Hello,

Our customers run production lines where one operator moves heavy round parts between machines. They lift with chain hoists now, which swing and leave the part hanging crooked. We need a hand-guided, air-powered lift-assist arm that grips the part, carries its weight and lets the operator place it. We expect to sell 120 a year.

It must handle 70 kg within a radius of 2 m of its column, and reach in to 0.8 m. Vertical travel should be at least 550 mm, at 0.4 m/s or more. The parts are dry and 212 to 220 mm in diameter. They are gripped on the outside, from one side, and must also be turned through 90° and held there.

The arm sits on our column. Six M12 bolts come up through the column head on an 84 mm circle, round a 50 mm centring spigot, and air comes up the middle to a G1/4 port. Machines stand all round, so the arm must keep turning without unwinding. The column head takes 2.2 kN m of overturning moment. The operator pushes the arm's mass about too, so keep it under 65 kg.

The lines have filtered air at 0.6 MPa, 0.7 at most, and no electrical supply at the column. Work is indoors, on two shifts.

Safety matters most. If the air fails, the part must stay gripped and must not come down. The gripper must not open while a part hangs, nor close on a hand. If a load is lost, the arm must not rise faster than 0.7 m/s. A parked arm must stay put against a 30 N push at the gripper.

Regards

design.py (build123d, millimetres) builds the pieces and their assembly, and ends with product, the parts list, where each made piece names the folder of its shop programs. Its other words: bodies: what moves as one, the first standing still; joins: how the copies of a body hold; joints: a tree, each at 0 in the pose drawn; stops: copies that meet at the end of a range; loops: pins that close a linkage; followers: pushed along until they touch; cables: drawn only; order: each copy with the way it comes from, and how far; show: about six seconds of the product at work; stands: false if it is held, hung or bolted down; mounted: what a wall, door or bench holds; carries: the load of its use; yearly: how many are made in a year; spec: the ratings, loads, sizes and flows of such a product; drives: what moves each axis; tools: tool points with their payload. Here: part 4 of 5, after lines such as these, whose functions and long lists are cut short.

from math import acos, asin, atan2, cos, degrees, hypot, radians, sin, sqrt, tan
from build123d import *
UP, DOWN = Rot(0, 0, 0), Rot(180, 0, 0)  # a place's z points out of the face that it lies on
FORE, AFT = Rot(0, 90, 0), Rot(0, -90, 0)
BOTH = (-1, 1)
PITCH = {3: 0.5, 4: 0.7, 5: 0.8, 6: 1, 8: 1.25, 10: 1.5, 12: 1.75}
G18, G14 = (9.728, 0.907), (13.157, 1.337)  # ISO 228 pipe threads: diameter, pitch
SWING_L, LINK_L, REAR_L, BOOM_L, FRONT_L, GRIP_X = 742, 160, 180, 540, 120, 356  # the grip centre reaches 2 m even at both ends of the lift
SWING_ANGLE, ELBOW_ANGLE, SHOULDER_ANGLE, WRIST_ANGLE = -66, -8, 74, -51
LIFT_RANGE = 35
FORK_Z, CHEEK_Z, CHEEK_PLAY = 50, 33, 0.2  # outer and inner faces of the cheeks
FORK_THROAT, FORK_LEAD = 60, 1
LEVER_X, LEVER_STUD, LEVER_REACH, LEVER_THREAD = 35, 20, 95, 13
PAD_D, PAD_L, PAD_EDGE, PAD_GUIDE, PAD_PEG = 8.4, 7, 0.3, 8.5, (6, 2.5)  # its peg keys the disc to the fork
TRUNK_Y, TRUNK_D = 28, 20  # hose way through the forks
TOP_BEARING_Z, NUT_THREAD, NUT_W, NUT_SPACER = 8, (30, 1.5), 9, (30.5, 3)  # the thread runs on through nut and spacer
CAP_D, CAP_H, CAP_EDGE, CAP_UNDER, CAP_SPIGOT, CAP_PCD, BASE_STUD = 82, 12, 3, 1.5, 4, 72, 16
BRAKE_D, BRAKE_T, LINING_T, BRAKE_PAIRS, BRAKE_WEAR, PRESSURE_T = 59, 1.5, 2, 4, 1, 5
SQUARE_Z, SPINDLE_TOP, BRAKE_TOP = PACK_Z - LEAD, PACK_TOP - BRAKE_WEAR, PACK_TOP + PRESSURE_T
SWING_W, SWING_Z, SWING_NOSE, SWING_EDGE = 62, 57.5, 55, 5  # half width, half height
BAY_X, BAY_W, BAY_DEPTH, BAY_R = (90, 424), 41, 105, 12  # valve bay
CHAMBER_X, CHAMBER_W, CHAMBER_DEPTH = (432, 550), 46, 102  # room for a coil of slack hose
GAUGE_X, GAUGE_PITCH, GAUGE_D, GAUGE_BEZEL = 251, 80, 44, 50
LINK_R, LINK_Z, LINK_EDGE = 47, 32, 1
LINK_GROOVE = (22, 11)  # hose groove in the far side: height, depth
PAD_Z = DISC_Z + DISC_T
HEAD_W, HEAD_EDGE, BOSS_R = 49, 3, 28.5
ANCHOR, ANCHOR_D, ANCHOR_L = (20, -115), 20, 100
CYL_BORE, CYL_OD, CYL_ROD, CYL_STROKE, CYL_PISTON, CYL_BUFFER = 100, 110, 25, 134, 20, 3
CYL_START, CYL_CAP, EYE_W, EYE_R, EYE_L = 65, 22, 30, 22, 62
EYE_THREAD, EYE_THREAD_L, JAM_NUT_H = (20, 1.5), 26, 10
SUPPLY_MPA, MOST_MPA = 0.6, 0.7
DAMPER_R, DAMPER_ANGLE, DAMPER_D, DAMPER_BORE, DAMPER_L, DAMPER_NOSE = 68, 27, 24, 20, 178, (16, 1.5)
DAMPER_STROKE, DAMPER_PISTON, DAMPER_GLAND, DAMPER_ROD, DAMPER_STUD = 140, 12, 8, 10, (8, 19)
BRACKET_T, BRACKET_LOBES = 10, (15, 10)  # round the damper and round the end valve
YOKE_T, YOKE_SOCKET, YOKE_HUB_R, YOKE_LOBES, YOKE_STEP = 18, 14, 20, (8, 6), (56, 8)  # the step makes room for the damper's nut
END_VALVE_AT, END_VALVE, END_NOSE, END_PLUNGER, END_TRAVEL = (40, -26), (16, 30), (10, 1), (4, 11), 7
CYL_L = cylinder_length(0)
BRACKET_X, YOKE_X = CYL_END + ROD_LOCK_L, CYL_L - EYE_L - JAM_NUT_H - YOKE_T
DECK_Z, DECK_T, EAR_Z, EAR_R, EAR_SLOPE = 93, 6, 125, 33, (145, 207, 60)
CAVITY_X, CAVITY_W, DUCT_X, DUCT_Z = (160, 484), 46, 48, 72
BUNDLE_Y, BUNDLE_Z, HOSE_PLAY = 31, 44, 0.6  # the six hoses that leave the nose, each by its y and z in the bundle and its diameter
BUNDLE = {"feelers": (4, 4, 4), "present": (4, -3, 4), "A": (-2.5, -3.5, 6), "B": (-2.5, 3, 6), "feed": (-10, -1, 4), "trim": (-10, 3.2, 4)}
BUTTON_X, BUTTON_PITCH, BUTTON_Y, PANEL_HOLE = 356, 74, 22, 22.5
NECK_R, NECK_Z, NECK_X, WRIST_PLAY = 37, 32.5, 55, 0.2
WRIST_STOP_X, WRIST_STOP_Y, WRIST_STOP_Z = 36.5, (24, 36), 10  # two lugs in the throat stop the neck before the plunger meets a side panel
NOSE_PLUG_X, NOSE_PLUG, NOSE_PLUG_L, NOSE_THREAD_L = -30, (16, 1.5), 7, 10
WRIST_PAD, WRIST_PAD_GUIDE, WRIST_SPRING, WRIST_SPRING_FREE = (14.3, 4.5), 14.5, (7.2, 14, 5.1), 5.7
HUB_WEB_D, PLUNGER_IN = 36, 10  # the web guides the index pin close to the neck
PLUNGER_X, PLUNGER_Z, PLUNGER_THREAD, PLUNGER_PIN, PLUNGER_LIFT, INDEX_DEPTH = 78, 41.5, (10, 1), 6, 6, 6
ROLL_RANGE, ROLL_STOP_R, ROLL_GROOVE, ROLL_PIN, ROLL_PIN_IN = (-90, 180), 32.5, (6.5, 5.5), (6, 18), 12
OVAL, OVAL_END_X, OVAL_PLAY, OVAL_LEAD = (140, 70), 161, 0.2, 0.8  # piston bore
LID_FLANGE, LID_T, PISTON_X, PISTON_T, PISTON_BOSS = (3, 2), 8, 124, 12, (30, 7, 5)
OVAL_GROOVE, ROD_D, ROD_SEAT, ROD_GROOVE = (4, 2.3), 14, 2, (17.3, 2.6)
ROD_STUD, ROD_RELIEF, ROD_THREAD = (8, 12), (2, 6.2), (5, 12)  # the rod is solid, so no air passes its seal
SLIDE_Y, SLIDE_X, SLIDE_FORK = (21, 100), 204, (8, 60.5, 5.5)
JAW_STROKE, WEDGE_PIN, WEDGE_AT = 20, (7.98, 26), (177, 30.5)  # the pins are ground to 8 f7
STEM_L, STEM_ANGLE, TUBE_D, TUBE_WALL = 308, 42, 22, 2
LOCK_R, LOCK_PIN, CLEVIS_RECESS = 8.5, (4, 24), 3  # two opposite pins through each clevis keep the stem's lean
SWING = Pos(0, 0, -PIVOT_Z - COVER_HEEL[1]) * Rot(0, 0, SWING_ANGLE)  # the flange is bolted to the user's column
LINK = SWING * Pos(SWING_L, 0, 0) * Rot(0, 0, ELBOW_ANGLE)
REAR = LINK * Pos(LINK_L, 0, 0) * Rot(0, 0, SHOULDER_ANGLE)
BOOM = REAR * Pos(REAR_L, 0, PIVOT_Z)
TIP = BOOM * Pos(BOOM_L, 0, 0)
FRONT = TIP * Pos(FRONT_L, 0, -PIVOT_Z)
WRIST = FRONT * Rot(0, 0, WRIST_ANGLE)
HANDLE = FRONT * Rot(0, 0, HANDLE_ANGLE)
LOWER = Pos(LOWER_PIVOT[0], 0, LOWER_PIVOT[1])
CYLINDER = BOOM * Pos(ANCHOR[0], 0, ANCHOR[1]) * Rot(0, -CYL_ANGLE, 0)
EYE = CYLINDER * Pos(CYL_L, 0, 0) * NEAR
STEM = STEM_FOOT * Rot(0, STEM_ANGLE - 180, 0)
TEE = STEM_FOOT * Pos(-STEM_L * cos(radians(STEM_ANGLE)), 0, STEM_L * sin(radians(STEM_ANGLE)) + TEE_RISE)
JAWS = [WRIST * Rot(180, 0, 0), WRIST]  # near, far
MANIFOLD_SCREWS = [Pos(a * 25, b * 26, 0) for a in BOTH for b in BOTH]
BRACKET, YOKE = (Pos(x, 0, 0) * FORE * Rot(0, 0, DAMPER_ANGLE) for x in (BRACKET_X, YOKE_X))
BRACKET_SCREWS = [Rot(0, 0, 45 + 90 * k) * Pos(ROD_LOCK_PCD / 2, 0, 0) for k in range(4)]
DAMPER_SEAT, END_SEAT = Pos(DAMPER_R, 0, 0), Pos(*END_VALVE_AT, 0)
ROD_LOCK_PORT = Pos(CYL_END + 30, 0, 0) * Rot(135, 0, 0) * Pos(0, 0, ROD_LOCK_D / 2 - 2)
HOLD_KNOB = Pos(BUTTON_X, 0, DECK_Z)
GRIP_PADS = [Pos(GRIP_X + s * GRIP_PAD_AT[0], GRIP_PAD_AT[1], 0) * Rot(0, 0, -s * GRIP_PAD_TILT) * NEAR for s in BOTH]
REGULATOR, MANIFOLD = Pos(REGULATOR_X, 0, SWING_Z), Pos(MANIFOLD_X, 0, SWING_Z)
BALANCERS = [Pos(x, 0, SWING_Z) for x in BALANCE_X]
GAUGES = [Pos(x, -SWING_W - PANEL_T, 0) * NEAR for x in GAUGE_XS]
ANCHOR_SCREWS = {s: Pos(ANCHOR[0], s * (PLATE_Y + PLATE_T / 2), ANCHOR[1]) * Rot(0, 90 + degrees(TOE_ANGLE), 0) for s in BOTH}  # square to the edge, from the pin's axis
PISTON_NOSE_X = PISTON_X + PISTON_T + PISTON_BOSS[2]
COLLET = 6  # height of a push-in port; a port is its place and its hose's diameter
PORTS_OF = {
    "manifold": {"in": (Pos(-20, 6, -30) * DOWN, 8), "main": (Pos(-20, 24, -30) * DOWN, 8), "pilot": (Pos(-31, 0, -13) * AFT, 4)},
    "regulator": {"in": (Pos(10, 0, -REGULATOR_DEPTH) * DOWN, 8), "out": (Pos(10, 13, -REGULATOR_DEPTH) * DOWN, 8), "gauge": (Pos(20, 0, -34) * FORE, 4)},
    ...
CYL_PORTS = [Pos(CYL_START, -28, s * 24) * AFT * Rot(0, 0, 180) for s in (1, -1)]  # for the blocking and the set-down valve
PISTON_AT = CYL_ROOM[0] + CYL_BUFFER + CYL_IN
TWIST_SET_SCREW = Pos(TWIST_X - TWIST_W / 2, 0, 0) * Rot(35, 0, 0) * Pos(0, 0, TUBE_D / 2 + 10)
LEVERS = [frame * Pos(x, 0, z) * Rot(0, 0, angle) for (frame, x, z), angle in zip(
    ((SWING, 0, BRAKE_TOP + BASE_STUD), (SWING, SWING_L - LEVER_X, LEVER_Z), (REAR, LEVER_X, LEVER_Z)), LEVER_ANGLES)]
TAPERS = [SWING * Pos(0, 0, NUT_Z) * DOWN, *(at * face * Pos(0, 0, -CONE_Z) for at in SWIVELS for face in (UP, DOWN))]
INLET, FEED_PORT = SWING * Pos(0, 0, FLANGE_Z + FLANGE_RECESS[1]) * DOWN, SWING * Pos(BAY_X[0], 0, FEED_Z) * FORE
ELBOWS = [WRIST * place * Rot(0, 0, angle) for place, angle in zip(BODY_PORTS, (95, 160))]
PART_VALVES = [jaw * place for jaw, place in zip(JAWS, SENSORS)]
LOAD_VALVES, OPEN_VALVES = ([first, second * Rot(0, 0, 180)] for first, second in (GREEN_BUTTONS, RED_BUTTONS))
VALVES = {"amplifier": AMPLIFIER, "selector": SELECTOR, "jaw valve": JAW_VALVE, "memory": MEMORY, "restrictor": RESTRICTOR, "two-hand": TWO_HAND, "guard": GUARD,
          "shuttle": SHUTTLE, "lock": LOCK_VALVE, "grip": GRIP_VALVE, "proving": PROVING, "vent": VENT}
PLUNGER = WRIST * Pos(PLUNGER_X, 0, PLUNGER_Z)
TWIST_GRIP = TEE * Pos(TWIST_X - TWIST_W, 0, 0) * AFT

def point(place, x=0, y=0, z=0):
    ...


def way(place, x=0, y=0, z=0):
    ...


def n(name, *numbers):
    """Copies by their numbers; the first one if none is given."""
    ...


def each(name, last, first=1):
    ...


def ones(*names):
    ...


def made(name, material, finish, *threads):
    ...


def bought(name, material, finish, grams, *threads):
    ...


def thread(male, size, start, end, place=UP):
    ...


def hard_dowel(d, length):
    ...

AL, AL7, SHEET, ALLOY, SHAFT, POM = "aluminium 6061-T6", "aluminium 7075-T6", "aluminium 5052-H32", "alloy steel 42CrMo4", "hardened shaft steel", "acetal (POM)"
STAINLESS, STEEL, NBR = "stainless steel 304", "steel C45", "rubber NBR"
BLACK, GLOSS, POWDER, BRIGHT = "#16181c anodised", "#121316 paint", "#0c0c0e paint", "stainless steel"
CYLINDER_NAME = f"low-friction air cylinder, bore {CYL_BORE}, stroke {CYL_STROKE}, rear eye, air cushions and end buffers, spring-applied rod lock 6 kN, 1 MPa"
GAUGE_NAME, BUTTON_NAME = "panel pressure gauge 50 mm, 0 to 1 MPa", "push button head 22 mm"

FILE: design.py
KNOB_NAME, PLUNGER_NAME, TWIST_NAME = "rotary selector head 22 mm with lobed knob", "spring index plunger M10x1, hardened pin 6, with rest lever", "twist-grip 3/3 air valve for a 22 mm bar, spring centred"
FEELER_NAME = "micro 3/2 air valve, normally closed, with adjustable roller lever, 4 mm ports"
DAMPER_NAME = f"hydraulic speed-limiting damper, stroke {DAMPER_STROKE}, 5 kN, pressure-compensated to 130 mm/s both ways, nose M16x1.5"
END_NAME = "micro 3/2 air valve, normally open, spring plunger that shuts it after 2 of its 7 mm, nose M10x1, 4 mm ports"
LOGIC = ones("Shuttle valve", "Lock valve", "Grip valve", "Proving valve", "Vent valve")
M22, M12F, M8 = (22, 1), (12, 1), (8, PITCH[8])
PLATED = [f"{name} screw" for name in ("Cap", "Gauge", "Seam", "Bar", "Swivel", "Plate", "Stud", "Clevis", "Tee", "Finger", "Part valve", "Stop plate", "Valve set")] + ["Stem bolt"]

PIECES = {
    **made("Base spindle", ALLOY, "blackened steel"), **made("Swing arm", AL, GLOSS), **made("Spindle cap", AL, BLACK),
    **made("Brake plate", ALLOY, "steel"), **made("Brake lining", "phenolic laminate", "#6a4a2a plastic"), **made("Pressure plate", ALLOY, "steel"),
    **made("Brake pad", ALLOY, "blackened steel"), **made("Brake disc", ALLOY, "blackened steel"), **made("Cone washer", STEEL, "blackened steel"),
    **made("Regulator plate", STAINLESS, BRIGHT), **made("Gauge plate", STAINLESS, BRIGHT),
    **made("Chamber cover", SHEET, POWDER), **made("Hose clip", "stainless spring steel 301", "#0c0c0e paint"), **made("Short link", AL7, GLOSS),
    **made("Swivel pin", ALLOY, "blackened steel"), **made("Cone spacer", STEEL, "steel"), **made("Bearing shield", STEEL, "blackened steel"),
    **made("Rear head", AL, GLOSS), **made("Rear plate near", AL7, BLACK), **made("Rear plate far", AL7, BLACK),
    **made("Front head", AL, GLOSS), **made("Front plate near", AL7, BLACK), **made("Front plate far", AL7, BLACK),
    **made("Upper pin", SHAFT, "steel"), **made("Lower pin", SHAFT, "steel"), **made("Link bar", STEEL, "blackened steel"),

    **made("Pivot spacer", POM, "black plastic"), **made("Eye spacer", POM, "black plastic"), **made("Anchor spacer", POM, "black plastic"),
    **made("Rod eye", AL7, "aluminium"), **made("Side panel near", SHEET, POWDER), **made("Side panel far", SHEET, POWDER),
    **made("Torque box", SHEET, POWDER), **made("Lower cover", SHEET, POWDER), **made("Console", POM, "#3a3c40 plastic"),
    **made("Wrist neck", AL7, BLACK), **made("Wrist pin", "case-hardening steel 16MnCr5", "steel"), **made("Wrist bush", "brass C360", "brass"),
    **made("Roll hub", AL, BLACK), **made("Gripper body", AL, "dark grey anodised aluminium"), **made("Gripper lid", AL, "aluminium"),
    **made("Gripper piston", AL, "aluminium", thread(False, M8, PISTON_NOSE_X - ROD_SEAT, PISTON_NOSE_X - ROD_SEAT - ROD_STUD[1] - 2, FORE)),
    **made("Piston rod", STAINLESS, BRIGHT, thread(True, M8, -ROD_RELIEF[0], -ROD_STUD[1])), **made("Crosshead", ALLOY, "steel"),
    **made("Jaw slide", ALLOY, "steel"), **made("Finger", AL7, BLACK), **made("Grip pad", "TPU", "#8c8a62 plastic"),
    **made("Wedge roller", "bearing steel 100Cr6", "steel"),
    **made("Stop plate", STAINLESS, BRIGHT), **made("Stop shim", STAINLESS, BRIGHT), **made("Work stop", "TPU", "#e8c010 plastic"),
    **made("Handle base", AL, BLACK), **made("Stem end", AL7, BLACK), **made("Handle tee", AL, BLACK),
    **made("Stem", "mild steel S235", "blackened steel"), **made("Handle bar", "mild steel S235", "blackened steel"),
    **made("Spindle collar", ALLOY, "steel"), **made("Nut spacer", ALLOY, "steel"), **made("Wrist disc", ALLOY, "blackened steel"),
    **made("Damper bracket", AL7, "aluminium"), **made("Damper yoke", AL7, "aluminium"), **made("Wedge pin", "bearing steel 100Cr6", "steel"),
    **made("Bar washer", POM, "black plastic"),
    "Main cone": bought("tapered roller bearing 32912, 60 x 85 x 17", "bearing steel 100Cr6", "steel", 185),
    "Main cup": bought("tapered roller bearing 32912, 60 x 85 x 17", "bearing steel 100Cr6", "steel", 100),
    "Bearing cone": bought("tapered roller bearing 32007, 35 x 62 x 18", "bearing steel 100Cr6", "steel", 140),
    "Bearing cup": bought("tapered roller bearing 32007, 35 x 62 x 18", "bearing steel 100Cr6", "steel", 83),
    "Roll cone": bought("tapered roller bearing 32907, 35 x 55 x 14", "bearing steel 100Cr6", "steel", 78),
    "Roll cup": bought("tapered roller bearing 32907, 35 x 55 x 14", "bearing steel 100Cr6", "steel", 44),
    "Upper needle bearing": bought("drawn cup needle bearing HK2512, 25 x 32 x 12", "bearing steel 100Cr6", "steel", 20),
    "Lower needle bearing": bought("drawn cup needle bearing HK2010, 20 x 26 x 10", "bearing steel 100Cr6", "steel", 12),
    "Eye needle bearing": bought("drawn cup needle bearing HK2526, 25 x 32 x 26", "bearing steel 100Cr6", "steel", 44),
    "Wrist washer": bought("PTFE-faced thrust washer 26 x 44 x 1.5", "phosphor bronze", "bronze", 12),
    "Way liner": bought("PTFE-faced bronze slide strip 172 x 7 x 1", "phosphor bronze", "bronze", 9),
    "Wedge bush": bought("PTFE-lined bronze bush 8 x 10 x 15", "phosphor bronze", "bronze", 3),
    "Friction ring": bought("moulded brake lining ring 64 x 88 x 2, friction 0.45", "bakelite", "#3a3632 plastic", 11),
    "Wrist pad": bought("steel-backed sintered friction pad 14.3 x 4.5, friction 0.35", "sintered bronze", "bronze", 5),
    "Wrist spring": bought(f"disc spring stack, three nested pairs DIN 2093 A14, {WRIST_SPRING_FREE} mm free", "spring steel", "blackened steel", 4),
    "Nose plug": bought("socket screw plug M16x1.5 x 7 with a locking patch", STEEL, "blackened steel", 9, thread(True, NOSE_PLUG, 0, -NOSE_PLUG_L)),
    "Pivot bush": bought("hardened hollow dowel 13 x 16 x 12, for M12", "bearing steel 100Cr6", "steel", 6),
    "Cross pin": bought("pull dowel pin ISO 8735 8x60", "bearing steel 100Cr6", "steel", 22),
    "Roll stop": hard_dowel(*ROLL_PIN), "Lock pin": hard_dowel(*LOCK_PIN),
    "Locknut": bought("self-locking bearing nut M30x1.5, 45 x 9, nylon insert in its thread", STEEL, "steel", 55, thread(False, NUT_THREAD, 0, NUT_W)),
    "Jam nut": bought("thin nut M20x1.5", STEEL, "zinc steel", 35, thread(False, EYE_THREAD, 0, JAM_NUT_H)),
    "Lip seal": bought("lip seal 85 x 100 x 9 NBR", NBR, "black rubber", 35),
    "Feed ring": {"bought": "ORING 56x3", "material": NBR}, "Upper feed ring": {"bought": "ORING 50x3", "material": NBR},
    "Rod ring": {"bought": "ORING 14x2", "material": NBR},
    "Oval ring": bought("O-ring 107 x 3 NBR, laid in an oval groove", NBR, "black rubber", 3),
    "Grommet": bought("grommet for a 30 mm hole in 5 mm plate", NBR, "black rubber", 3),
    "Hose grommet": bought("split grommet 36 x 21 with six holes, in which the hoses slide", NBR, "black rubber", 12),
    **{name: bought("cable tie 4 mm", "PA6", "black plastic", 1) for name in ("Cable tie", "Bundle tie", "Hose tie")},
    "Clamp lever": bought("adjustable clamp lever M10x20, 95 long", "zinc", "#3c3e44 paint", 165, thread(True, (10, PITCH[10]), 0, -LEVER_STUD)),
    "Base lever": bought("adjustable clamp lever M10x16, 95 long", "zinc", "#3c3e44 paint", 163, thread(True, (10, PITCH[10]), 0, -BASE_STUD)),
    "Straight fitting": bought("push-in fitting G1/4, 8 mm", "brass C360", "nickel", 18, thread(True, G14, 0, -9)),
    "Feed fitting": bought("push-in fitting G1/8, 8 mm", "brass C360", "nickel", 13, thread(True, G18, 0, -6)),
    "Elbow fitting": bought("push-in swivel elbow with throttle G1/8, 6 mm, with a 4 mm branch", "brass C360", "#2c2e32 plastic", 18, thread(True, G18, 0, -5.5)),
    "Grip check": bought("pilot-operated check valve with throttle, banjo G1/8, 6 mm", "brass C360", "#2c2e32 plastic", 24, thread(True, G18, 0, -5.5)),
    "Feed plug": bought("sealing plug G1/4", STEEL, "blackened steel", 8, thread(True, G14, 0, -10)),
    "Blanking plug": bought("blanking plug for a 4 mm push-in port", POM, "black plastic", 0.4),
    "Manifold": bought("air manifold with a dump valve that trips under 0.53 MPa, 1 MPa", AL, "aluminium", 210, *(thread(False, (4, PITCH[4]), 0, -10, p) for p in MANIFOLD_SCREWS)),
    "Main regulator": bought("panel air regulator 0.05 to 0.85 MPa, locking knob", "PA6-GF30", "black plastic", 160, thread(True, (32, 1.5), 0, 14)),
    "Regulator ring": bought("panel ring M32x1.5", POM, "#d8232a plastic", 8, thread(False, (32, 1.5), 0, 12)),
    "Balance regulator": bought("precision relieving air regulator 0.01 to 0.8 MPa", AL, "aluminium", 140, thread(True, M12F, 0, 9), thread(True, (6, 1), 12, 26)),
    "Balance nut": bought("panel nut M12x1", "brass C360", "nickel", 5, thread(False, M12F, 0, 5)),
    "Balance knob": bought("fluted knob 32, M6", "ABS", "white plastic", 9, thread(False, (6, 1), 0, 11)),
    "Gauge case": bought(GAUGE_NAME, STAINLESS, "chrome", 60, thread(True, (GAUGE_D, 1.5), 0, -28)),
    "Gauge dial": bought(GAUGE_NAME, AL, "white paint", 3), "Gauge needle": bought(GAUGE_NAME, AL, "black paint", 0.2), "Gauge glass": bought(GAUGE_NAME, "glass", "clear", 5),
    "Gauge ring": bought("gauge clamp ring M44x1.5", POM, "black plastic", 7, thread(False, (GAUGE_D, 1.5), 0, 8)),
    "Cylinder barrel": bought(CYLINDER_NAME, AL, "aluminium", 3450, *(thread(False, G14, 0, -12, p) for p in CYL_PORTS), thread(False, G18, 0, -8, ROD_LOCK_PORT),
                              *(thread(False, (6, PITCH[6]), 0, -13, BRACKET * p) for p in BRACKET_SCREWS)),
    "Cylinder rod": bought(CYLINDER_NAME, STEEL, "chrome", 1500, thread(True, EYE_THREAD, YOKE_X + YOKE_SOCKET, CYL_L - EYE_L + EYE_THREAD_L, FORE)),
    "Lift buffer": bought(CYLINDER_NAME, NBR, "black rubber", 8),
    "Blocking valve": bought("pilot-operated blocking valve with a two-way throttle, banjo G1/4, 8 mm", "brass C360", "nickel", 85, thread(True, G14, 0, -9)),
    "Set-down valve": bought("3/2 pressure threshold valve, open under 0.14 MPa, banjo G1/4 with a gauge port, 4 mm", "brass C360", "nickel", 60, thread(True, G14, 0, -9)),
    "Amplifier": bought("air-piloted precision regulator 1:1, 900 l/min, relieving", AL, "aluminium", 200),
    "Selector valve": bought("air-piloted 3/2 selector valve, spring return, with a gauge port, 0.4 mm outlet throttle and 0.03 MPa bypass check, 4 mm ports", AL, "aluminium", 95),
    "Jaw valve": bought("air-piloted 5/3 valve, spring centred, closed centre, with a supply throttle, on a feed rail", AL, "aluminium", 140),
    "Memory valve": bought("air-piloted 5/2 memory valve, detented, set dominant, with a manual override, 4 mm ports", AL, "aluminium", 90),
    "Two-hand valve": bought("pneumatic two-hand control valve, both signals within 0.5 s, 4 mm ports", AL, "aluminium", 60),
    "Guard valve": bought("air-piloted 5/2 valve, spring return, with a shuttle on its pilot, 4 mm ports", AL, "aluminium", 60),
    "Shuttle valve": bought("logic shuttle valve (OR), 4 mm ports", POM, "black plastic", 15),
    "Lock valve": bought("self-holding 3/2 air relay valve, normally closed, drops out with its supply, 4 mm ports", POM, "black plastic", 25),
    "Grip valve": bought("3/2 pressure sequence valve, normally closed, opens over 0.5 MPa, 4 mm ports", POM, "black plastic", 25),
    "Proving valve": bought("diaphragm comparator valve, spring centred, open while its pilots agree within 0.015 MPa, 4 mm ports", POM, "black plastic", 25),
    "Vent valve": bought("air-piloted 2/2 valve, normally closed, vents to air, 4 mm ports", POM, "black plastic", 20),
    "Twist restrictor": bought("plug-in fixed restrictor, 0.4 mm orifice, 4 mm", "brass C360", "nickel", 5),
    "Quick exhaust": bought("quick exhaust valve with silencer, banjo G1/8, 4 mm", "brass C360", "nickel", 25, thread(True, G18, 0, -6)),
    "End valve": bought(END_NAME, AL, "aluminium", 25, thread(True, END_NOSE, 0, BRACKET_T)), "End plunger": bought(END_NAME, STAINLESS, BRIGHT, 3),
    "Damper body": bought(DAMPER_NAME, STEEL, "blackened steel", 290, thread(True, DAMPER_NOSE, 0, BRACKET_T)),
    "Damper rod": bought(DAMPER_NAME, STEEL, "chrome", 140, thread(True, M8, YOKE_X - BRACKET_X, YOKE_X - BRACKET_X + DAMPER_STUD[1])),
    "Panel valve": bought("3/2 panel air valve for 22 mm heads, 4 mm ports", POM, "black plastic", 25, thread(False, M22, -DECK_T, -DECK_T - 10)),
    "Load valve": bought("spring-return 3/2 panel air valve for 22 mm heads, 4 mm side ports", POM, "black plastic", 25, thread(False, M22, -DECK_T, -DECK_T - 10)),
    "Button bezel": bought(BUTTON_NAME, "ABS", "white plastic", 12, thread(True, M22, 0, -DECK_T - 8)),
    "Green button": bought(BUTTON_NAME, "ABS", "#12a878 plastic", 3), "Red button": bought(BUTTON_NAME, "ABS", "#e8281c plastic", 3),
    "Hold knob": bought(KNOB_NAME, "PA6", "#2c2e32 plastic", 60, thread(True, M22, 0, -DECK_T - 8)), "Knob cap": bought(KNOB_NAME, "ABS", "#1e9be0 plastic", 2),
    "Part valve": bought(FEELER_NAME, AL, "aluminium", 25), "Feeler": bought(FEELER_NAME, STAINLESS, BRIGHT, 4),
    "Plunger body": bought(PLUNGER_NAME, STAINLESS, BRIGHT, 28, thread(True, PLUNGER_THREAD, 8, -PLUNGER_IN)), "Plunger pin": bought(PLUNGER_NAME, SHAFT, BRIGHT, 24),
    "Plunger nut": bought("lock nut M10x1", "brass C360", "brass", 10, thread(False, PLUNGER_THREAD, 0, 7)),
    "Twist valve": bought(TWIST_NAME, "aluminium A380", "#26282c paint", 190, thread(False, (5, PITCH[5]), 0, -10, TWIST_SET_SCREW)), "Twist grip": bought(TWIST_NAME, "PA6", "#2c3036 plastic", 85),
    "Pivot screw": bought("button head screw ISO 7380 M12x30, A2", STAINLESS, BRIGHT, 37, thread(True, (12, PITCH[12]), 0, -30)),
    **{name: {"bought": size, **({"finish": "zinc steel"} if name in PLATED else {})} for size, names in {
        "ISO7380 M4x10": ("Top screw", "Gauge screw", "Chamber screw", "Clip screw"), "ISO7380 M4x12": ("Stop plate screw",),
        "ISO7380 M5x8": ("Seam screw",), "ISO7380 M5x12": ("Bar screw",), "ISO7380 M5x16": ("Console screw",), "ISO7380 M10x25": ("Swivel screw",),
        "ISO4762 M3x20": ("Part valve screw",), "ISO4762 M4x12": ("Pad screw",), "ISO4762 M4x16": ("Cap screw",), "ISO4762 M4x35": ("Valve screw",),
        "ISO4762 M5x20": ("Rod screw", "Stop screw"), "ISO4762 M5x35": ("Stem bolt",),
        "ISO4762 M6x16": ("Stud screw",), "ISO4762 M6x20": ("Tee screw",), "ISO4762 M6x25": ("Plate screw", "Clevis screw"),
        "ISO4762 M8x45": ("Finger screw",), "ISO4762 M8x80": ("Body bolt",), "ISO4026 M5x10": ("Valve set screw",), "ISO4026 M6x6": ("Eye set screw",),
        "ISO4026 M6x8": ("Bar set screw",), "ISO4026 M6x12": ("Anchor screw",), "ISO10642 M5x16": ("Disc screw",), "ISO7040 M5": ("Stem nut",), "ISO7089 M10": ("Swivel washer",),
        "ISO4762 M4x25": ("Cell screw",), "ISO4762 M4x50": ("Stack screw",), "ISO7380 M6x20": ("Bracket screw",), "ISO7040 M8": ("Damper nut",),
        "ISO2338 6x20": ("Body dowel", "Finger dowel"), "ISO2338 8x20": ("Plate dowel",), "ISO2338 20x100": ("Anchor pin",)}.items() for name in names},
}


def swivel_core(k):
    """What the pin of the elbow (1) or the shoulder (2) clamps to its fork."""
    return [*n("Swivel pin", k), *n("Cone spacer", k), *n("Bearing cone", 2 * k, 2 * k + 1), *n("Cone washer", k),
            *n("Swivel washer", k), *n("Swivel screw", k), *n("Brake pad", k), *n("Brake disc", k)]


def jaw(k):
    return [*n("Jaw slide", k), *n("Finger", k), *n("Finger dowel", k), *n("Part valve", k), *n("Feeler", k), *each("Pad screw", 4 * k, 4 * k - 3),
            *(c for name in ("Finger screw", "Grip pad", "Part valve screw") for c in n(name, 2 * k - 1, 2 * k))]


BODIES = {
    "base": [*ones("Base spindle", "Straight fitting", "Main cone", "Bearing cone", "Locknut", "Spindle collar", "Nut spacer"), *each("Brake plate", BRAKE_PAIRS)],
    "swing arm": [*ones("Swing arm", "Lip seal", "Main cup", "Bearing cup", "Feed ring", "Upper feed ring", "Feed plug", "Pressure plate", "Spindle cap", "Regulator plate", "Manifold",
                        "Main regulator", "Regulator ring", "Gauge plate", "Chamber cover", "Feed fitting", "Blanking plug"), *each("Brake lining", BRAKE_PAIRS), *each("Cap screw", 4),
                  *each("Top screw", 10), *each("Gauge screw", 6), *each("Chamber screw", 4), *swivel_core(1),
                  *(c for name in ("regulator", "nut", "knob") for c in each(f"Balance {name}", 2)),
                  *(c for name in ("case", "dial", "needle", "glass", "ring") for c in each(f"Gauge {name}", 3))],
    "short link": [*ones("Short link", "Hose clip"), *each("Clip screw", 2), *each("Bearing cup", 5, 2), *each("Bearing shield", 2), *each("Friction ring", 2)],
    "rear head": [*ones("Rear head", "Rear plate near", "Rear plate far", "Anchor pin"), *swivel_core(2), *each("Plate screw", 12), *each("Plate dowel", 4),
                  *each("Upper needle bearing", 2), *each("Lower needle bearing", 2), *each("Anchor spacer", 2), *each("Anchor screw", 2)],
    "upper link": [*ones("Side panel near", "Side panel far", "Torque box", "Lower cover", "Hose grommet", "Bundle tie", "Amplifier", "Selector valve", "Jaw valve", "Memory valve",
                         "Two-hand valve", "Guard valve", "Twist restrictor", "Console", "Hold knob", "Knob cap"), *LOGIC, *each("Grommet", 2), *each("Pivot bush", 4),
                   *each("Upper pin", 2), *each("Pivot spacer", 4), *each("Eye spacer", 2), *each("Pivot screw", 4), *each("Seam screw", 14),
                   *each("Valve screw", 4), *each("Stack screw", 4), *each("Cell screw", 10), *each("Console screw", 3),
                   *each("Panel valve", 3), *each("Load valve", 2), *each("Button bezel", 4), *each("Green button", 2), *each("Red button", 2)],
    "lower link": [*each("Link bar", 2), *each("Lower pin", 2), *each("Bar washer", 4), *each("Bar screw", 4)],
    "barrel": [*ones("Cylinder barrel", "Blocking valve", "Set-down valve", "Quick exhaust", "Damper bracket", "Damper body", "End valve"), *each("Lift buffer", 2), *each("Bracket screw", 4)],
    "rod": ones("Cylinder rod", "Jam nut", "Rod eye", "Eye needle bearing", "Eye set screw", "Damper yoke", "Damper rod", "Damper nut"),
    "front head": [*ones("Front head", "Front plate near", "Front plate far", "Nose plug", "Wrist spring", "Wrist pad", "Wrist bush", "Wrist pin", "Cross pin", "Handle base", "Stud screw",
                         "Clevis screw", "Stem", "Handle tee", "Tee screw", "Handle bar", "Bar set screw", "Twist valve", "Valve set screw"),
                   *each("Plate screw", 20, 13), *each("Plate dowel", 8, 5), *n("Upper needle bearing", 3, 4), *n("Lower needle bearing", 3, 4), *each("Lock pin", 4),
                   *(c for name in ("Stem end", "Stem bolt", "Stem nut", "Cable tie") for c in each(name, 2))],
    "neck": [*ones("Wrist neck", "Wrist disc", "Roll stop"), *each("Disc screw", 2), *n("Upper needle bearing", 5, 6), *each("Wrist washer", 2), *each("Roll cone", 2), "Locknut-2"],
    "gripper": [*ones("Roll hub", "Plunger body", "Plunger nut", "Gripper body", "Gripper lid", "Oval ring", "Rod ring", "Stop plate", "Stop shim", "Work stop",
                      "Stop screw", "Grip check", "Elbow fitting"),
                *each("Roll cup", 2), *each("Body dowel", 2), *each("Body bolt", 4), *each("Way liner", 4), *each("Stop plate screw", 4),
                "Bundle tie-2", *each("Hose tie", 2)],
    "piston": [*ones("Gripper piston", "Piston rod", "Crosshead", "Rod screw"), "Oval ring-2", *each("Wedge bush", 2), *each("Wedge pin", 2), *each("Wedge roller", 4)],
    "near jaw": jaw(1), "far jaw": jaw(2), "plunger": n("Plunger pin"), "twist grip": n("Twist grip"),
    "base lever": n("Base lever"), "elbow lever": n("Clamp lever", 1), "shoulder lever": n("Clamp lever", 2), "end plunger": n("End plunger"),
}

PRESSED = {
    "Base spindle-1": ones("Spindle collar", "Main cone"), "Jaw valve-1": ones("Twist restrictor"),
    "Swing arm-1": ones("Main cup", "Bearing cup", "Lip seal"), "Balance regulator-1": ones("Blanking plug"),
    "Short link-1": [*each("Bearing cup", 5, 2), *each("Bearing shield", 2)], "Rear head-1": each("Plate dowel", 4), "Rod eye-1": ones("Eye needle bearing"),
    "Cylinder barrel-1": each("Lift buffer", 2), "Front head-1": [*each("Plate dowel", 8, 5), *ones("Wrist bush", "Cross pin")],
    "Wrist neck-1": [*n("Upper needle bearing", 5, 6), "Roll stop-1"], "Roll hub-1": [*each("Roll cup", 2), *each("Body dowel", 2)],
    "Crosshead-1": each("Wedge bush", 2), "Wedge pin-1": n("Wedge roller", 1, 3), "Wedge pin-2": n("Wedge roller", 2, 4),
    "Jaw slide-1": n("Finger dowel", 1), "Jaw slide-2": n("Finger dowel", 2), "Handle base-1": n("Lock pin", 1, 2), "Handle tee-1": n("Lock pin", 3, 4),
}
BONDED = {"Short link-1": each("Friction ring", 2), "Wrist neck-1": each("Wrist washer", 2), "Gripper body-1": each("Way liner", 4)}  # with epoxy
CHEEK_PLATES = ones("Rear plate near", "Rear plate far", "Front plate near", "Front plate far")
# The swivel, pivot, bar, rod, pad and set screws and the piston rod's stud are locked with threadlocker
JOINS = [*([copy, seat, "press"] for seat, copies in PRESSED.items() for copy in copies),
         *([copy, seat, "glue"] for seat, copies in BONDED.items() for copy in copies),
         *([f"{size} needle bearing-{k}", plate, "press"] for k, plate in enumerate(CHEEK_PLATES, 1) for size in ("Upper", "Lower")),
         *([f"Gauge {inner}-{k}", f"Gauge {outer}-{k}", "press"] for k in (1, 2, 3) for inner, outer in (("glass", "case"), ("dial", "case"), ("needle", "dial"))),
         # TIG: a butt seam along the top, dressed flat, and 4 mm fillets round the torque box
         [*ones("Side panel near", "Side panel far"), "weld"], *(["Torque box-1", panel, "weld"] for panel in ones("Side panel near", "Side panel far")),
         *([tie, "Stem-1", "tie"] for tie in each("Cable tie", 2))]


def fold(throat, half_w, link_r, drawn):
    most = 180 - degrees(atan2(half_w, throat)) - degrees(asin(link_r / hypot(throat, half_w)))
    return [round(-most - drawn + 0.05, 1), round(most - drawn - 0.05, 1)]


def joint(name, kind, fixed, moving, place, axis, **more):
    return {"name": name, "type": kind, "on": fixed, "moves": moving, "at": point(place), "axis": way(place, *axis), **more}


X, Y, Z, LIFT_AXIS = (1, 0, 0), (0, 1, 0), (0, 0, 1), (0, -1, 0)
ELBOW_RANGE = fold(FORK_THROAT - 1.6, SWING_W - 0.9, LINK_R, ELBOW_ANGLE)
SHOULDER_RANGE = fold(FORK_THROAT, HEAD_W, LINK_R, SHOULDER_ANGLE)
WRIST_RANGE = fold(WRIST_STOP_X, WRIST_STOP_Y[0], NECK_R, WRIST_ANGLE)
LEVER_OPEN, LEVER_HELD = 90, (SWING_Z + CAP_H - BRAKE_TOP, *[FORK_Z - PAD_Z - PAD_L] * 2)  # degrees to loosen, and length of stud in its thread
JOINTS = [
    joint("base", "hinge", "base", "swing arm", SWING, Z, holds_by=["Brake lining-4", "Brake plate-4"], after={"base lock": LEVER_OPEN}),
    joint("elbow", "hinge", "swing arm", "short link", LINK, Z, range=ELBOW_RANGE, holds_by=["Brake disc-1", "Friction ring-1"], after={"elbow lock": LEVER_OPEN}),
    joint("shoulder", "hinge", "short link", "rear head", REAR, Z, range=SHOULDER_RANGE, holds_by=["Brake disc-2", "Friction ring-2"], after={"shoulder lock": LEVER_OPEN}),
    joint("lift", "hinge", "rear head", "upper link", BOOM, LIFT_AXIS, range=[-LIFT_RANGE, LIFT_RANGE]),
    joint("level", "hinge", "upper link", "front head", TIP, LIFT_AXIS),
    joint("lower pivot", "hinge", "rear head", "lower link", BOOM * LOWER, LIFT_AXIS),
    joint("anchor", "hinge", "rear head", "barrel", CYLINDER, LIFT_AXIS),
    joint("stroke", "slide", "barrel", "rod", CYLINDER * Pos(PISTON_AT, 0, 0), X),
    joint("end valve", "slide", "barrel", "end plunger", CYLINDER * BRACKET * END_SEAT * DOWN, Z, range=[0, END_TRAVEL]),
    joint("wrist", "hinge", "front head", "neck", FRONT, Z, range=WRIST_RANGE, holds_by=["Wrist pad-1", "Wrist disc-1"]),
    joint("roll", "hinge", "neck", "gripper", WRIST * Pos(PLUNGER_X, 0, 0), X, range=list(ROLL_RANGE), holds_by=["Plunger pin-1", "Wrist neck-1"], after={"index": PLUNGER_LIFT}),
    joint("index", "slide", "gripper", "plunger", PLUNGER, Z, range=[0, PLUNGER_LIFT], holds_by=["Plunger pin-1", "Plunger body-1"]),
    joint("grip", "slide", "gripper", "piston", WRIST * Pos(PISTON_X, 0, 0), X, range=[0, JAW_STROKE]),
    *(joint(side, "slide", "gripper", side, place * Pos(WEDGE_AT[0], SLIDE_FORK[1], 0), (0, -1, 0)) for side, place in zip(("near jaw", "far jaw"), JAWS)),
    joint("twist", "hinge", "front head", "twist grip", TWIST_GRIP, Z, range=[-25, 25], holds_by="hand"),  # its own spring centres it
    *(joint(f"{name} lock", "screw", body, f"{name} lever", place, Z, pitch=PITCH[10], range=[0, 360 * round(held / PITCH[10] + 1)], comes_out=True)
      for name, body, place, held in zip(("base", "elbow", "shoulder"), ("swing arm", "swing arm", "rear head"), LEVERS, LEVER_HELD)),
]
LOOPS = [
    {"between": ["lower link", "front head"], "at": point(TIP * LOWER), "axis": way(TIP, *LIFT_AXIS)},
    {"between": ["rod", "upper link"], "at": point(TIP), "axis": way(TIP, *LIFT_AXIS)},
    *({"between": [side, "piston"], "type": "slot", "at": point(place, *WEDGE_AT), "axis": way(place, *Z), "along": way(place, 1, 1)}
      for side, place in zip(("near jaw", "far jaw"), JAWS)),
]
STOPS = [{"joint": name, "at": end, "between": between} for name, ends, between in (
    ("elbow", ELBOW_RANGE, ones("Short link", "Swing arm")), ("shoulder", SHOULDER_RANGE, ones("Rear head", "Short link")),
    ("wrist", WRIST_RANGE, ones("Wrist neck", "Front head")), ("roll", ROLL_RANGE, ones("Roll hub", "Roll stop")),
    ("index", (0, PLUNGER_LIFT), ones("Plunger pin", "Plunger body"))) for end in ends]

LIFT_NM_PER_MPA = 3.1416 * (CYL_BORE / 2) ** 2 * -ANCHOR[1] * BOOM_L / CYL_L / 1000
GRIP_N_PER_MPA = 3.1416 * (OVAL[1] / 2) ** 2 + (OVAL[0] - OVAL[1]) * OVAL[1]
DRIVES = [
    # The brake is the cylinder's rod lock: springs close it, and air opens it
    {"joint": "lift", "by": ones("Cylinder barrel", "Cylinder rod"), "rated": round(LIFT_NM_PER_MPA * SUPPLY_MPA), "peak": round(LIFT_NM_PER_MPA * MOST_MPA), "speed": 53, "brake": True},
    {"joint": "grip", "by": ones("Gripper body", "Gripper piston"), "rated": round(GRIP_N_PER_MPA * SUPPLY_MPA), "peak": round(GRIP_N_PER_MPA * MOST_MPA), "speed": 20},
]


def corners(body, frame, *points):
    return [(body, (frame * Pos(*p)).position) for p in points]


def port(body, frame, unit, name, lead):
    """A push-in port's mouth, and the hose's first corner so far in front of it."""
    return corners(body, frame * PORTS_OF[unit][name][0], (0, 0, COLLET), (0, 0, COLLET + lead))


def hose(d, start, *rest):
    """A polyurethane hose from one port over some corners to another; each corner is rounded as widely as there is room."""
    bodies, p = zip(*start, *(c for run in rest[:-1] for c in run), *reversed(rest[-1]))
    legs = [b - a for a, b in zip(p, p[1:])]
    half = [0, *(tan(radians(a.get_angle(b)) / 2) for a, b in zip(legs, legs[1:])), 0]
    room = [leg.length / max(a + b, 1e-3) for leg, a, b in zip(legs, half, half[1:])]
    marks = [(bodies[0], p[0], legs[0])]
    for k in range(1, len(legs)):
        reach = half[k] * min(room[k - 1], room[k], 30 * d)
        marks += [(bodies[k], p[k] + leg.normalized() * s * reach, leg) for s, leg in zip(BOTH, legs[k - 1:])]
    marks.append((bodies[-1], p[-1], legs[-1]))
    marks = [m for k, m in enumerate(marks) if k == 0 or (m[1] - marks[k - 1][1]).length > 0.5]
    return {"d": d, "finish": "#2a2e34 rubber", "through": [[body, [round(v, 2) for v in at], [round(v, 4) for v in to.normalized()]] for body, at, to in marks]}


def in_bay(place, unit, name, lead):
    return port("swing arm", SWING * place, unit, name, lead)


def on_boom(place, unit, name, lead):
    return port("upper link", BOOM * place, unit, name, lead)


def valve_port(unit, name, lead):
    return on_boom(VALVES[unit], unit, name, lead)


def bay(*points):
    return corners("swing arm", SWING, *points)


def boom(*points):
    return corners("upper link", BOOM, *points)


def barrel(*points):
    return corners("barrel", CYLINDER, *points)


def trunk(z):
    """From the floor of the bay, twice round the chamber for the slack of elbow and shoulder, along the link's groove and through the rear head."""
    back, front, side, groove_y, rise = CHAMBER_X[0] + 5, CHAMBER_X[1] - 5, CHAMBER_W - 5, LINK_R - LINK_GROOVE[1] / 2, 38
    coil = [(front, TRUNK_Y), (front, -side), (back, -side), (back, side), (front, side), (front, -side), (back, -side), (back, TRUNK_Y)]
    return [*bay((BAY_X[1] - 24, TRUNK_Y, z - rise), *((*corner, z - rise + rise * k / 7) for k, corner in enumerate(coil)), (SWING_L - FORK_THROAT - 2, TRUNK_Y, z)),
            *corners("short link", LINK, (-38, groove_y, z), (LINK_L - 55, groove_y, z)),
            *corners("rear head", REAR, (35, TRUNK_Y, z), (FORK_THROAT + 8, TRUNK_Y, z), (REAR_L, TRUNK_Y, z))]


def tunnel(name, level):
    """A fold of slack for lift, wrist and roll, and out through the console's nose."""
    (y, z, _), side, front, back = BUNDLE[name], CAVITY_W - 5, CAVITY_X[1] - 8, BUTTON_X + 48
    fold = [(back + 10, -side), (front, -side), (front, 0), (back, 0), (back, side), (back + 34, side)]
    return boom(*((*corner, level) for corner in fold), (front - 6, BUNDLE_Y + y, BUNDLE_Z + z), (BOOM_L + 10, BUNDLE_Y + y, BUNDLE_Z + z))


def bundle(name, level):
    """From the tunnel behind the handle to the gripper."""
    y, z, _ = BUNDLE[name]
    return [*tunnel(name, level), *corners("front head", TIP, (75, 46 + y, 23 + z), (140, 45 + y, 21 + z)), *corners("gripper", WRIST, (70, 47 + y, 63 + z))]


def to_finger(side, y, z):
    """From the top of the gripper body to the part valve on the near (-1) or the far finger."""
    over = [(136, 50), (126, 10), (139, -50), (178, -98)] if side < 0 else [(136, 55), (200, 90)]
    heights = (74, 65, 62, 47) if side < 0 else (70, 45)
    return corners("gripper", WRIST, *((u + y, v, w + z) for (u, v), w in zip(over, heights)))


def to_handle(k, level):
    """From the tunnel round the foot of the handle and up the near side of the stem."""
    return [*tunnel(("feed", "trim")[k], level), *corners("front head", HANDLE, (-72, -32, 72 + 4.2 * k), (-45, 21, 68 + 4.2 * k), (17, 20, 89 + 4.2 * k), (15, -17, 89 + 4.2 * k), (-52, -26, 95 + 4.2 * k)),
            *corners("front head", STEM, (66, -13 - 2 * k, 14 - 4 * k), (STEM_L - 66, -10 - 2 * k, 15 - 4 * k))]


def panel_port(place, name, lead=16):
    return on_boom(place, "panel", name, lead)


def green_port(k, name, lead):
    return on_boom(LOAD_VALVES[k], "load", name, lead)


def sensor_port(k, name):
    return port(("near jaw", "far jaw")[k], PART_VALVES[k], "sensor", name, 22)

def cylinder_port(unit, name, lead):
    return port("barrel", CYLINDER * {"blocking": CYL_PORTS[0], "set-down": CYL_PORTS[1], "exhaust": ROD_LOCK_PORT, "end": BRACKET * END_SEAT}[unit], unit, name, lead)


# The arm is all pneumatic: it has no supply rail, board or lead. Filtered air (0.7 MPa at most, 400 l/min) comes up the column into the spindle,
# through the rotary feed to the main regulator (gauge 1, 0.6 MPa) and to the manifold.
#   lift: the manifold's dump valve, 8 mm trunk, amplifier, blocking valve, cylinder. The blocking valve's throttle sets 0.5 m/s at the gripper;
#     whatever the air does, the hydraulic damper allows no more than 0.6 m/s.
#   balance: the regulators for empty (gauge 2) and loaded (gauge 3), fed ahead of the dump valve, send 4 mm pilots to the selector, which passes one
#     to the amplifier. The twist grip feeds that pilot through a 0.4 mm restrictor, or bleeds it; the selector's bypass passes this flow at 0.04 MPa over balance.
#   hold: the jaw valve's rail feeds the memory, the twist grip and the knob. The knob's line opens the blocking valve and feeds both green buttons and the guard valve.
#     The knob vents it, and so does the dump valve when the supply falls: the rod is clamped, the cylinder is shut and open jaws can't close.
#   rod lock: when the knob's line comes back, the cylinder fills with the rod still clamped. The first green button frees it, but only through the proving valve,
#     which is open while the cylinder is within 0.015 MPa of the chosen balance. The lock valve then holds itself until its supply fails.
#   clamp: the jaws close only while both green buttons are held, and stop when either is let go. The check on the gripper's port keeps them shut,
#     whatever hose or supply fails, until the opening line pilots it.
#   load: the closing line runs through both feelers in series, which only the work opens. When over 0.5 MPa comes back, the grip valve lets the green buttons
#     set the memory, which chooses loaded and keeps the jaws fed. With a free feeler, or a kinked or lost hose, nothing comes back.
#   lost load: the guard valve feeds the lock valve only while the memory says empty or the feelers report the work. Otherwise the quick exhaust clamps the rod
#     and the vent valve bleeds the amplifier's pilot, until the memory is reset with a tool at its override.
#   set-down: under 0.14 MPa in the cylinder the set-down valve resets the memory. It has air only from the open rod lock's line and through the end valve,
#     so neither the lock nor the bottom buffer passes for a support under the work.
#   release: both red buttons together open the jaws. They have air whenever the memory says empty, also on hold.
CABLES = [
    # service loops of 260 mm or more, so that the regulator plate is piped while it lies beside its bay
    hose(8, port("swing arm", FEED_PORT, "straight", "in", 14), bay((216, -42, -4), (225, 11, -32)), in_bay(REGULATOR, "regulator", "in", 58)),
    hose(4, in_bay(REGULATOR, "regulator", "gauge", 6), bay((250, -1, -40), (258, 28, -34)), in_bay(GAUGES[0], "gauge", "in", 53)),
    hose(4, in_bay(BALANCERS[0], "balancer", "gauge", 7), bay((330, -28, -44), (344, -5, -26)), in_bay(GAUGES[1], "gauge", "in", 43)),
    hose(4, in_bay(BALANCERS[1], "balancer", "gauge", 39), bay((413, -22, 22), (417, 34, 10)), in_bay(GAUGES[2], "gauge", "in", 59)),
    # under the regulator plate
    hose(8, in_bay(REGULATOR, "regulator", "out", 36), in_bay(MANIFOLD, "manifold", "in", 45)),
    hose(4, in_bay(MANIFOLD, "manifold", "pilot", 10), in_bay(BALANCERS[1], "balancer", "in", 10)),
    hose(4, in_bay(BALANCERS[1], "balancer", "on", 10), in_bay(BALANCERS[0], "balancer", "in", 10)),
    # lift and balance
    hose(8, in_bay(MANIFOLD, "manifold", "main", 63.5), trunk(-4), boom((36, -5, -45), (54, -19, -12)), valve_port("amplifier", "in", 25)),
    hose(4, in_bay(BALANCERS[0], "balancer", "out", 18), bay((290, 36, -35.5), (375, 36, -35.5)), trunk(2.5), boom((68, 33, -40), (68, 33, 20), (68, 33, 49)), valve_port("selector", "empty", 10)),
    hose(4, in_bay(BALANCERS[1], "balancer", "out", 16), bay((340, 36, -31.2), (375, 36, -31.2)), trunk(6.8), boom((70, 23, -34), (70, 23, 20), (70, 23, 49)), valve_port("selector", "loaded", 10)),
    hose(4, valve_port("selector", "out", 1), valve_port("amplifier", "pilot", 1)),
    hose(8, valve_port("amplifier", "out", 25), boom((67, -33, -2), (67, 16, -26)), cylinder_port("blocking", "in", 28)),
    # feed rail and hold line
    hose(6, valve_port("amplifier", "on", 8), valve_port("jaw valve", "in", 8)),
    hose(4, valve_port("jaw valve", "to_memory", 13), valve_port("memory", "supply", 13)),
    hose(4, valve_port("jaw valve", "to_knob", 7), boom((390, -28, 67)), panel_port(HOLD_KNOB, "in", 12)),
    hose(4, panel_port(HOLD_KNOB, "out", 9), green_port(1, "supply", 13)),
    hose(4, green_port(1, "on", 16), green_port(0, "supply", 17)),
    hose(4, green_port(0, "on", 16), boom((312, 32, 61), (265, 29, 58)), valve_port("guard", "supply", 9)),
    hose(4, valve_port("guard", "on", 62), boom((59, -2, 66), (55, 40, 6), (89, 34, -35)), cylinder_port("blocking", "pilot", 17)),
    # rod lock
    hose(4, valve_port("guard", "out", 14), boom((285, 35, 55)), valve_port("lock", "supply", 11)),
    hose(4, valve_port("two-hand", "first_on", 10), boom((298, -23, 39), (352, -39, 54)), valve_port("proving", "supply", 5)),
    hose(4, valve_port("selector", "chosen", 20), boom((239, 42, 41)), valve_port("proving", "chosen", 13)),
    hose(4, valve_port("proving", "actual", 16), boom((200, 41, 69), (59, 18, 68), (75, 15, -3)), barrel((35, 51, 13)), cylinder_port("set-down", "sense", 59)),
    hose(4, valve_port("proving", "out", 13), valve_port("lock", "start", 13)),
    hose(4, valve_port("lock", "out", 13), boom((298, 43, 53), (179, 44, 80), (141, -10, 52), (71, 24, 76), (52, 8, -21)),
         barrel((27, -25, 20), (38, -50, -18), (232, -54, -82)), cylinder_port("exhaust", "supply", 8)),
    # clamp and load
    hose(4, green_port(0, "out", 14), boom((317, -2, 85), (272, -3, 78)), valve_port("two-hand", "first", 10)),
    hose(4, green_port(1, "out", 35), boom((278, 8, 58)), valve_port("two-hand", "second", 8)),
    hose(4, valve_port("two-hand", "on", 9), valve_port("shuttle", "hands", 19)),
    hose(4, valve_port("memory", "loaded_on", 5), boom((267, 32, 48)), valve_port("shuttle", "loaded", 12)),
    hose(4, valve_port("shuttle", "out", 16), boom((265, -30, 37)), valve_port("jaw valve", "close", 7)),
    hose(4, valve_port("two-hand", "out", 7), boom((281, -43, 74)), valve_port("grip", "supply", 10)),
    hose(4, valve_port("grip", "out", 10), boom((319, 36, 48), (304, 45, 45)), valve_port("memory", "set", 7)),
    hose(4, valve_port("memory", "loaded", 8), valve_port("selector", "pilot", 8)),
    # lost load
    hose(4, valve_port("grip", "on", 16), boom((251, 13, 66)), valve_port("guard", "present", 7)),
    hose(4, valve_port("memory", "empty", 14), valve_port("guard", "empty", 14)),
    hose(4, valve_port("guard", "lost", 8), boom((272, 42, 74)), valve_port("vent", "pilot", 12)),
    hose(4, valve_port("selector", "trim", 27), boom((326, 44, 38)), valve_port("vent", "trim", 10)),
    # set-down and release
    hose(4, cylinder_port("exhaust", "on", 7), barrel((334, -33, -52)), cylinder_port("end", "supply", 11)),
    hose(4, cylinder_port("end", "out", 16), barrel((251, -6, -63)), cylinder_port("set-down", "supply", 12)),
    hose(4, valve_port("memory", "reset", 5), boom((101, -1, 74), (68, -22, 37)), barrel((22, 37, 1), (32, 20, -40)), cylinder_port("set-down", "out", 9)),
    hose(4, valve_port("memory", "empty_on", 6), boom((326, -20, 77)), panel_port(OPEN_VALVES[1], "in", 26)),
    hose(4, panel_port(OPEN_VALVES[1], "out", 8), panel_port(OPEN_VALVES[0], "in", 11)),
    hose(4, panel_port(OPEN_VALVES[0], "out", 13), boom((314, 12, 73)), valve_port("jaw valve", "open", 7)),
    # gripper and handle
    hose(6, valve_port("jaw valve", "A", 19), bundle("A", 38.2), port("gripper", ELBOWS[0], "check", "in", 55)),
    hose(6, valve_port("jaw valve", "B", 11), boom((329, -43, 51)), bundle("B", 44.4), port("gripper", ELBOWS[1], "elbow", "in", 25)),
    hose(4, port("gripper", ELBOWS[1], "elbow", "pilot", 58), port("gripper", ELBOWS[0], "check", "pilot", 8)),
    hose(4, valve_port("jaw valve", "clamped", 7), boom((279, -41, 61)), bundle("feelers", 62.2), to_finger(-1, 5, 2), sensor_port(0, "in")),
    hose(4, sensor_port(0, "out"), to_finger(-1, 0, 0)[:0:-1], to_finger(1, 4, 2.3), sensor_port(1, "in")),
    hose(4, valve_port("grip", "pilot", 12), boom((381, -32, 42)), bundle("present", 53.8), to_finger(1, 0, -2.3), sensor_port(1, "out")),
    hose(4, valve_port("restrictor", "out", 22), boom((287, -21, 61), (417, -15, 61)), to_handle(0, 49.6), port("front head", TEE, "twist", "in", 25)),
    hose(4, valve_port("vent", "on", 8), to_handle(1, 58), port("front head", TEE, "twist", "out", 25)),
]


def put(copies, place=UP, x=0, y=0, z=1, travel=60):
    """A step: the copies come in along that direction of the place."""
    return {"put": copies, "from": way(place, x, y, z), "travel": travel}


def led(copies, place, *moves):
    """A step along several straight moves, from the copy's seat outward."""
    return {"put": copies, "path": [[round(a - b, 3) for a, b in zip(point(place, *move), point(place))] for move in moves]}


def group(name, first, *steps):
    return {"group": name, "steps": [{"put": first}, *steps]}


def sides(name, first, frame, count=1, travel=60):
    """So many copies from the near side, then as many from the far side."""
    return [put(each(name, first + count * (k + 1) - 1, first + count * k), frame, 0, s, 0, travel) for k, s in enumerate(BOTH)]


def rings(name, *numbers):
    """Cups or cones of the swivels' bearings, each from its own side."""
    return [put(n(f"Bearing {name}", k), TAPERS[k - 1], z=-1, travel=80) for k in numbers]


def pin_up(k):
    return [put(n("Swivel pin", k), z=-1, travel=110), put(n("Swivel washer", k)), put(n("Swivel screw", k)), put(n("Brake pad", k)), put(n("Clamp lever", k))]


def plate_group(k, side):
    return group(f"cheek {k}", [CHEEK_PLATES[k - 1]], put(n("Upper needle bearing", k), BOOM, 0, -side, 0), put(n("Lower needle bearing", k), BOOM, 0, side, 0))


def finger_steps(k):
    place, pads = JAWS[k - 1], list(zip(GRIP_PADS, (2 * k - 1, 2 * k)))
    return [group(f"finger {k}", n("Finger", k), *(step for pad, j in pads for step in (put(n("Grip pad", j), place * pad), put(n("Pad screw", 2 * j - 1, 2 * j), place * pad))),
                  put([*n("Part valve", k), *n("Feeler", k)]), put(n("Part valve screw", 2 * k - 1, 2 * k))),
            put([f"@finger {k}"], WRIST, 1, 0, 0), put(n("Finger screw", 2 * k - 1, 2 * k), WRIST, 1, 0, 0)]


# The hoses are plugged into the console on the bench; the three of the trunk are drawn back through head, link and chamber
# before the clip goes on. The bay's hoses are plugged in with the regulator plate beside the arm; then the trunk's slack is coiled in the chamber.
ORDER = [
    # base swivel
    {"put": ones("Base spindle")}, put(ones("Straight fitting"), z=-1), put(ones("Spindle collar"), travel=120), put(ones("Main cone"), travel=120),
    group("swing arm", ones("Swing arm"), put(ones("Upper feed ring"), travel=70), put(ones("Feed ring"), z=-1), put(ones("Main cup"), z=-1), put(ones("Lip seal"), z=-1), *rings("cup", 1)),
    put(["@swing arm"], travel=130), *rings("cone", 1), put(ones("Locknut")), put(ones("Nut spacer")),
    *(put(n(name, k + 1)) for k in range(BRAKE_PAIRS) for name in ("Brake plate", "Brake lining")),
    put(ones("Pressure plate")), put(ones("Spindle cap")), put(each("Cap screw", 4)), put(ones("Base lever")),
    put(ones("Feed plug"), SWING, -1, 0, 0), led(ones("Feed fitting"), SWING, (20, 0, 0), (0, 0, 90)),
    # instruments
    group("gauges", ones("Gauge plate"), *(put([f"Gauge {part}-{k}" for part in ("case", "dial", "needle", "glass")], SWING, 0, -1, 0) for k in (1, 2, 3)),
          put(each("Gauge ring", 3), SWING, 0, 1, 0)),
    put(["@gauges"], SWING, 0, -1, 0), put(each("Gauge screw", 6), SWING, 0, -1, 0),
    # elbow and shoulder
    group("link", ones("Short link"), *rings("cup", 2, 3, 4, 5), *rings("cone", 2, 4), put(each("Bearing shield", 2), z=-1), put(each("Cone spacer", 2)),
          *rings("cone", 3, 5), put(each("Friction ring", 2)), put(each("Brake disc", 2)), put(each("Cone washer", 2))),
    put(["@link"], SWING, 1, 0, 0, 130), *pin_up(1),
    group("rear head", ones("Rear head"), *sides("Plate dowel", 1, BOOM, 2)), put(["@rear head"], REAR, 1, 0, 0, 130), *pin_up(2),
    # cylinder between the rear cheek plates
    plate_group(2, 1), put(["@cheek 2"], BOOM, 0, 1, 0), put(each("Plate screw", 12, 7), BOOM, 0, 1, 0), put(ones("Anchor pin"), BOOM, 0, -1, 0, 110),
    put(["Anchor spacer-2"], BOOM, 0, -1, 0, 110),
    group("rod eye", ones("Rod eye"), put(ones("Eye needle bearing"), BOOM, 0, -1, 0)),
    group("damper", ones("Damper bracket"), put(ones("End valve", "End plunger"), CYLINDER, -1, 0, 0), put(ones("Damper body", "Damper rod"), CYLINDER, -1, 0, 0, 120)),
    group("cylinder", [*ones("Cylinder barrel", "Cylinder rod"), *each("Lift buffer", 2)], led(ones("Blocking valve", "Set-down valve"), CYLINDER, (-12, 0, 0), (0, -60, 0)),
          put(ones("Quick exhaust"), CYLINDER * ROD_LOCK_PORT), put(["@damper"], CYLINDER, 1, 0, 0, 330), put(each("Bracket screw", 4), CYLINDER, 1, 0, 0),
          put(ones("Damper yoke"), CYLINDER, 1, 0, 0), put(ones("Jam nut", "Damper nut"), CYLINDER, 1, 0, 0), put(["@rod eye"], CYLINDER, 1, 0, 0), put(ones("Eye set screw"), EYE)),
    put(["@cylinder"], BOOM, 0, -1, 0, 130), put(["Anchor spacer-1"], BOOM, 0, -1, 0),
    plate_group(1, -1), put(["@cheek 1"], BOOM, 0, -1, 0), put(each("Plate screw", 6), BOOM, 0, -1, 0), put(each("Anchor screw", 2), BOOM * ANCHOR_SCREWS[1], travel=30),
    # front head and parallelogram
    put(["Upper pin-2"], BOOM, 0, -1, 0, 130), *sides("Eye spacer", 1, BOOM), plate_group(3, -1), plate_group(4, 1),
    group("front head", ones("Front head"), put(ones("Wrist bush")),
          *sides("Plate dowel", 5, BOOM, 2), put(["@cheek 4"], BOOM, 0, 1, 0), put(each("Plate screw", 20, 17), BOOM, 0, 1, 0)),
    put(["@front head"], BOOM, 0, 1, 0, 130), put(["@cheek 3"], BOOM, 0, -1, 0), put(each("Plate screw", 16, 13), BOOM, 0, -1, 0),
    put([*ones("Upper pin"), *each("Lower pin", 2)], BOOM, 0, -1, 0, 130),
    *(step for k, s in enumerate(BOTH, 1) for step in (put([*n("Bar washer", k, k + 2), *n("Pivot spacer", k, k + 2)], BOOM, 0, s, 0),
                                                       put(n("Link bar", k), BOOM, 0, s, 0), put(n("Bar screw", k, k + 2), BOOM, 0, s, 0))),
    # upper link: welded, drilled and coated before its valves and console go on
    group("weldment", ones("Side panel far"), put(ones("Side panel near"), BOOM, 0, -1, 0), put(ones("Torque box"), z=-1, travel=170)),
    group("console", ones("Console"), *(put([f"Button bezel-{k}", cap]) for k, cap in enumerate([*each("Green button", 2), *each("Red button", 2)], 1)),
          put(ones("Hold knob", "Knob cap")), put([*each("Panel valve", 3), *each("Load valve", 2), *ones("Hose grommet")], z=-1)),
    group("upper link", ["@weldment"], put([*each("Grommet", 2), *ones("Amplifier", "Selector valve", "Jaw valve", "Memory valve"), *LOGIC]),
          led(ones("Twist restrictor"), BOOM, (8, 0, 0), (0, 0, 60)), put(ones("Two-hand valve", "Guard valve")), put([*each("Valve screw", 4), *each("Stack screw", 4), *each("Cell screw", 10)]),
          put(["@console"]), put(each("Console screw", 3), z=-1, travel=170)),
    put(["@upper link"], travel=180), *(put(n(name, k, k + 2), BOOM, 0, s, 0) for name in ("Pivot bush", "Pivot screw") for k, s in enumerate(BOTH, 1)),
    # the trunk is laid, and its covers close
    put(ones("Hose clip"), LINK, 0, 1, 0), put(each("Clip screw", 2), LINK, 0, 1, 0),
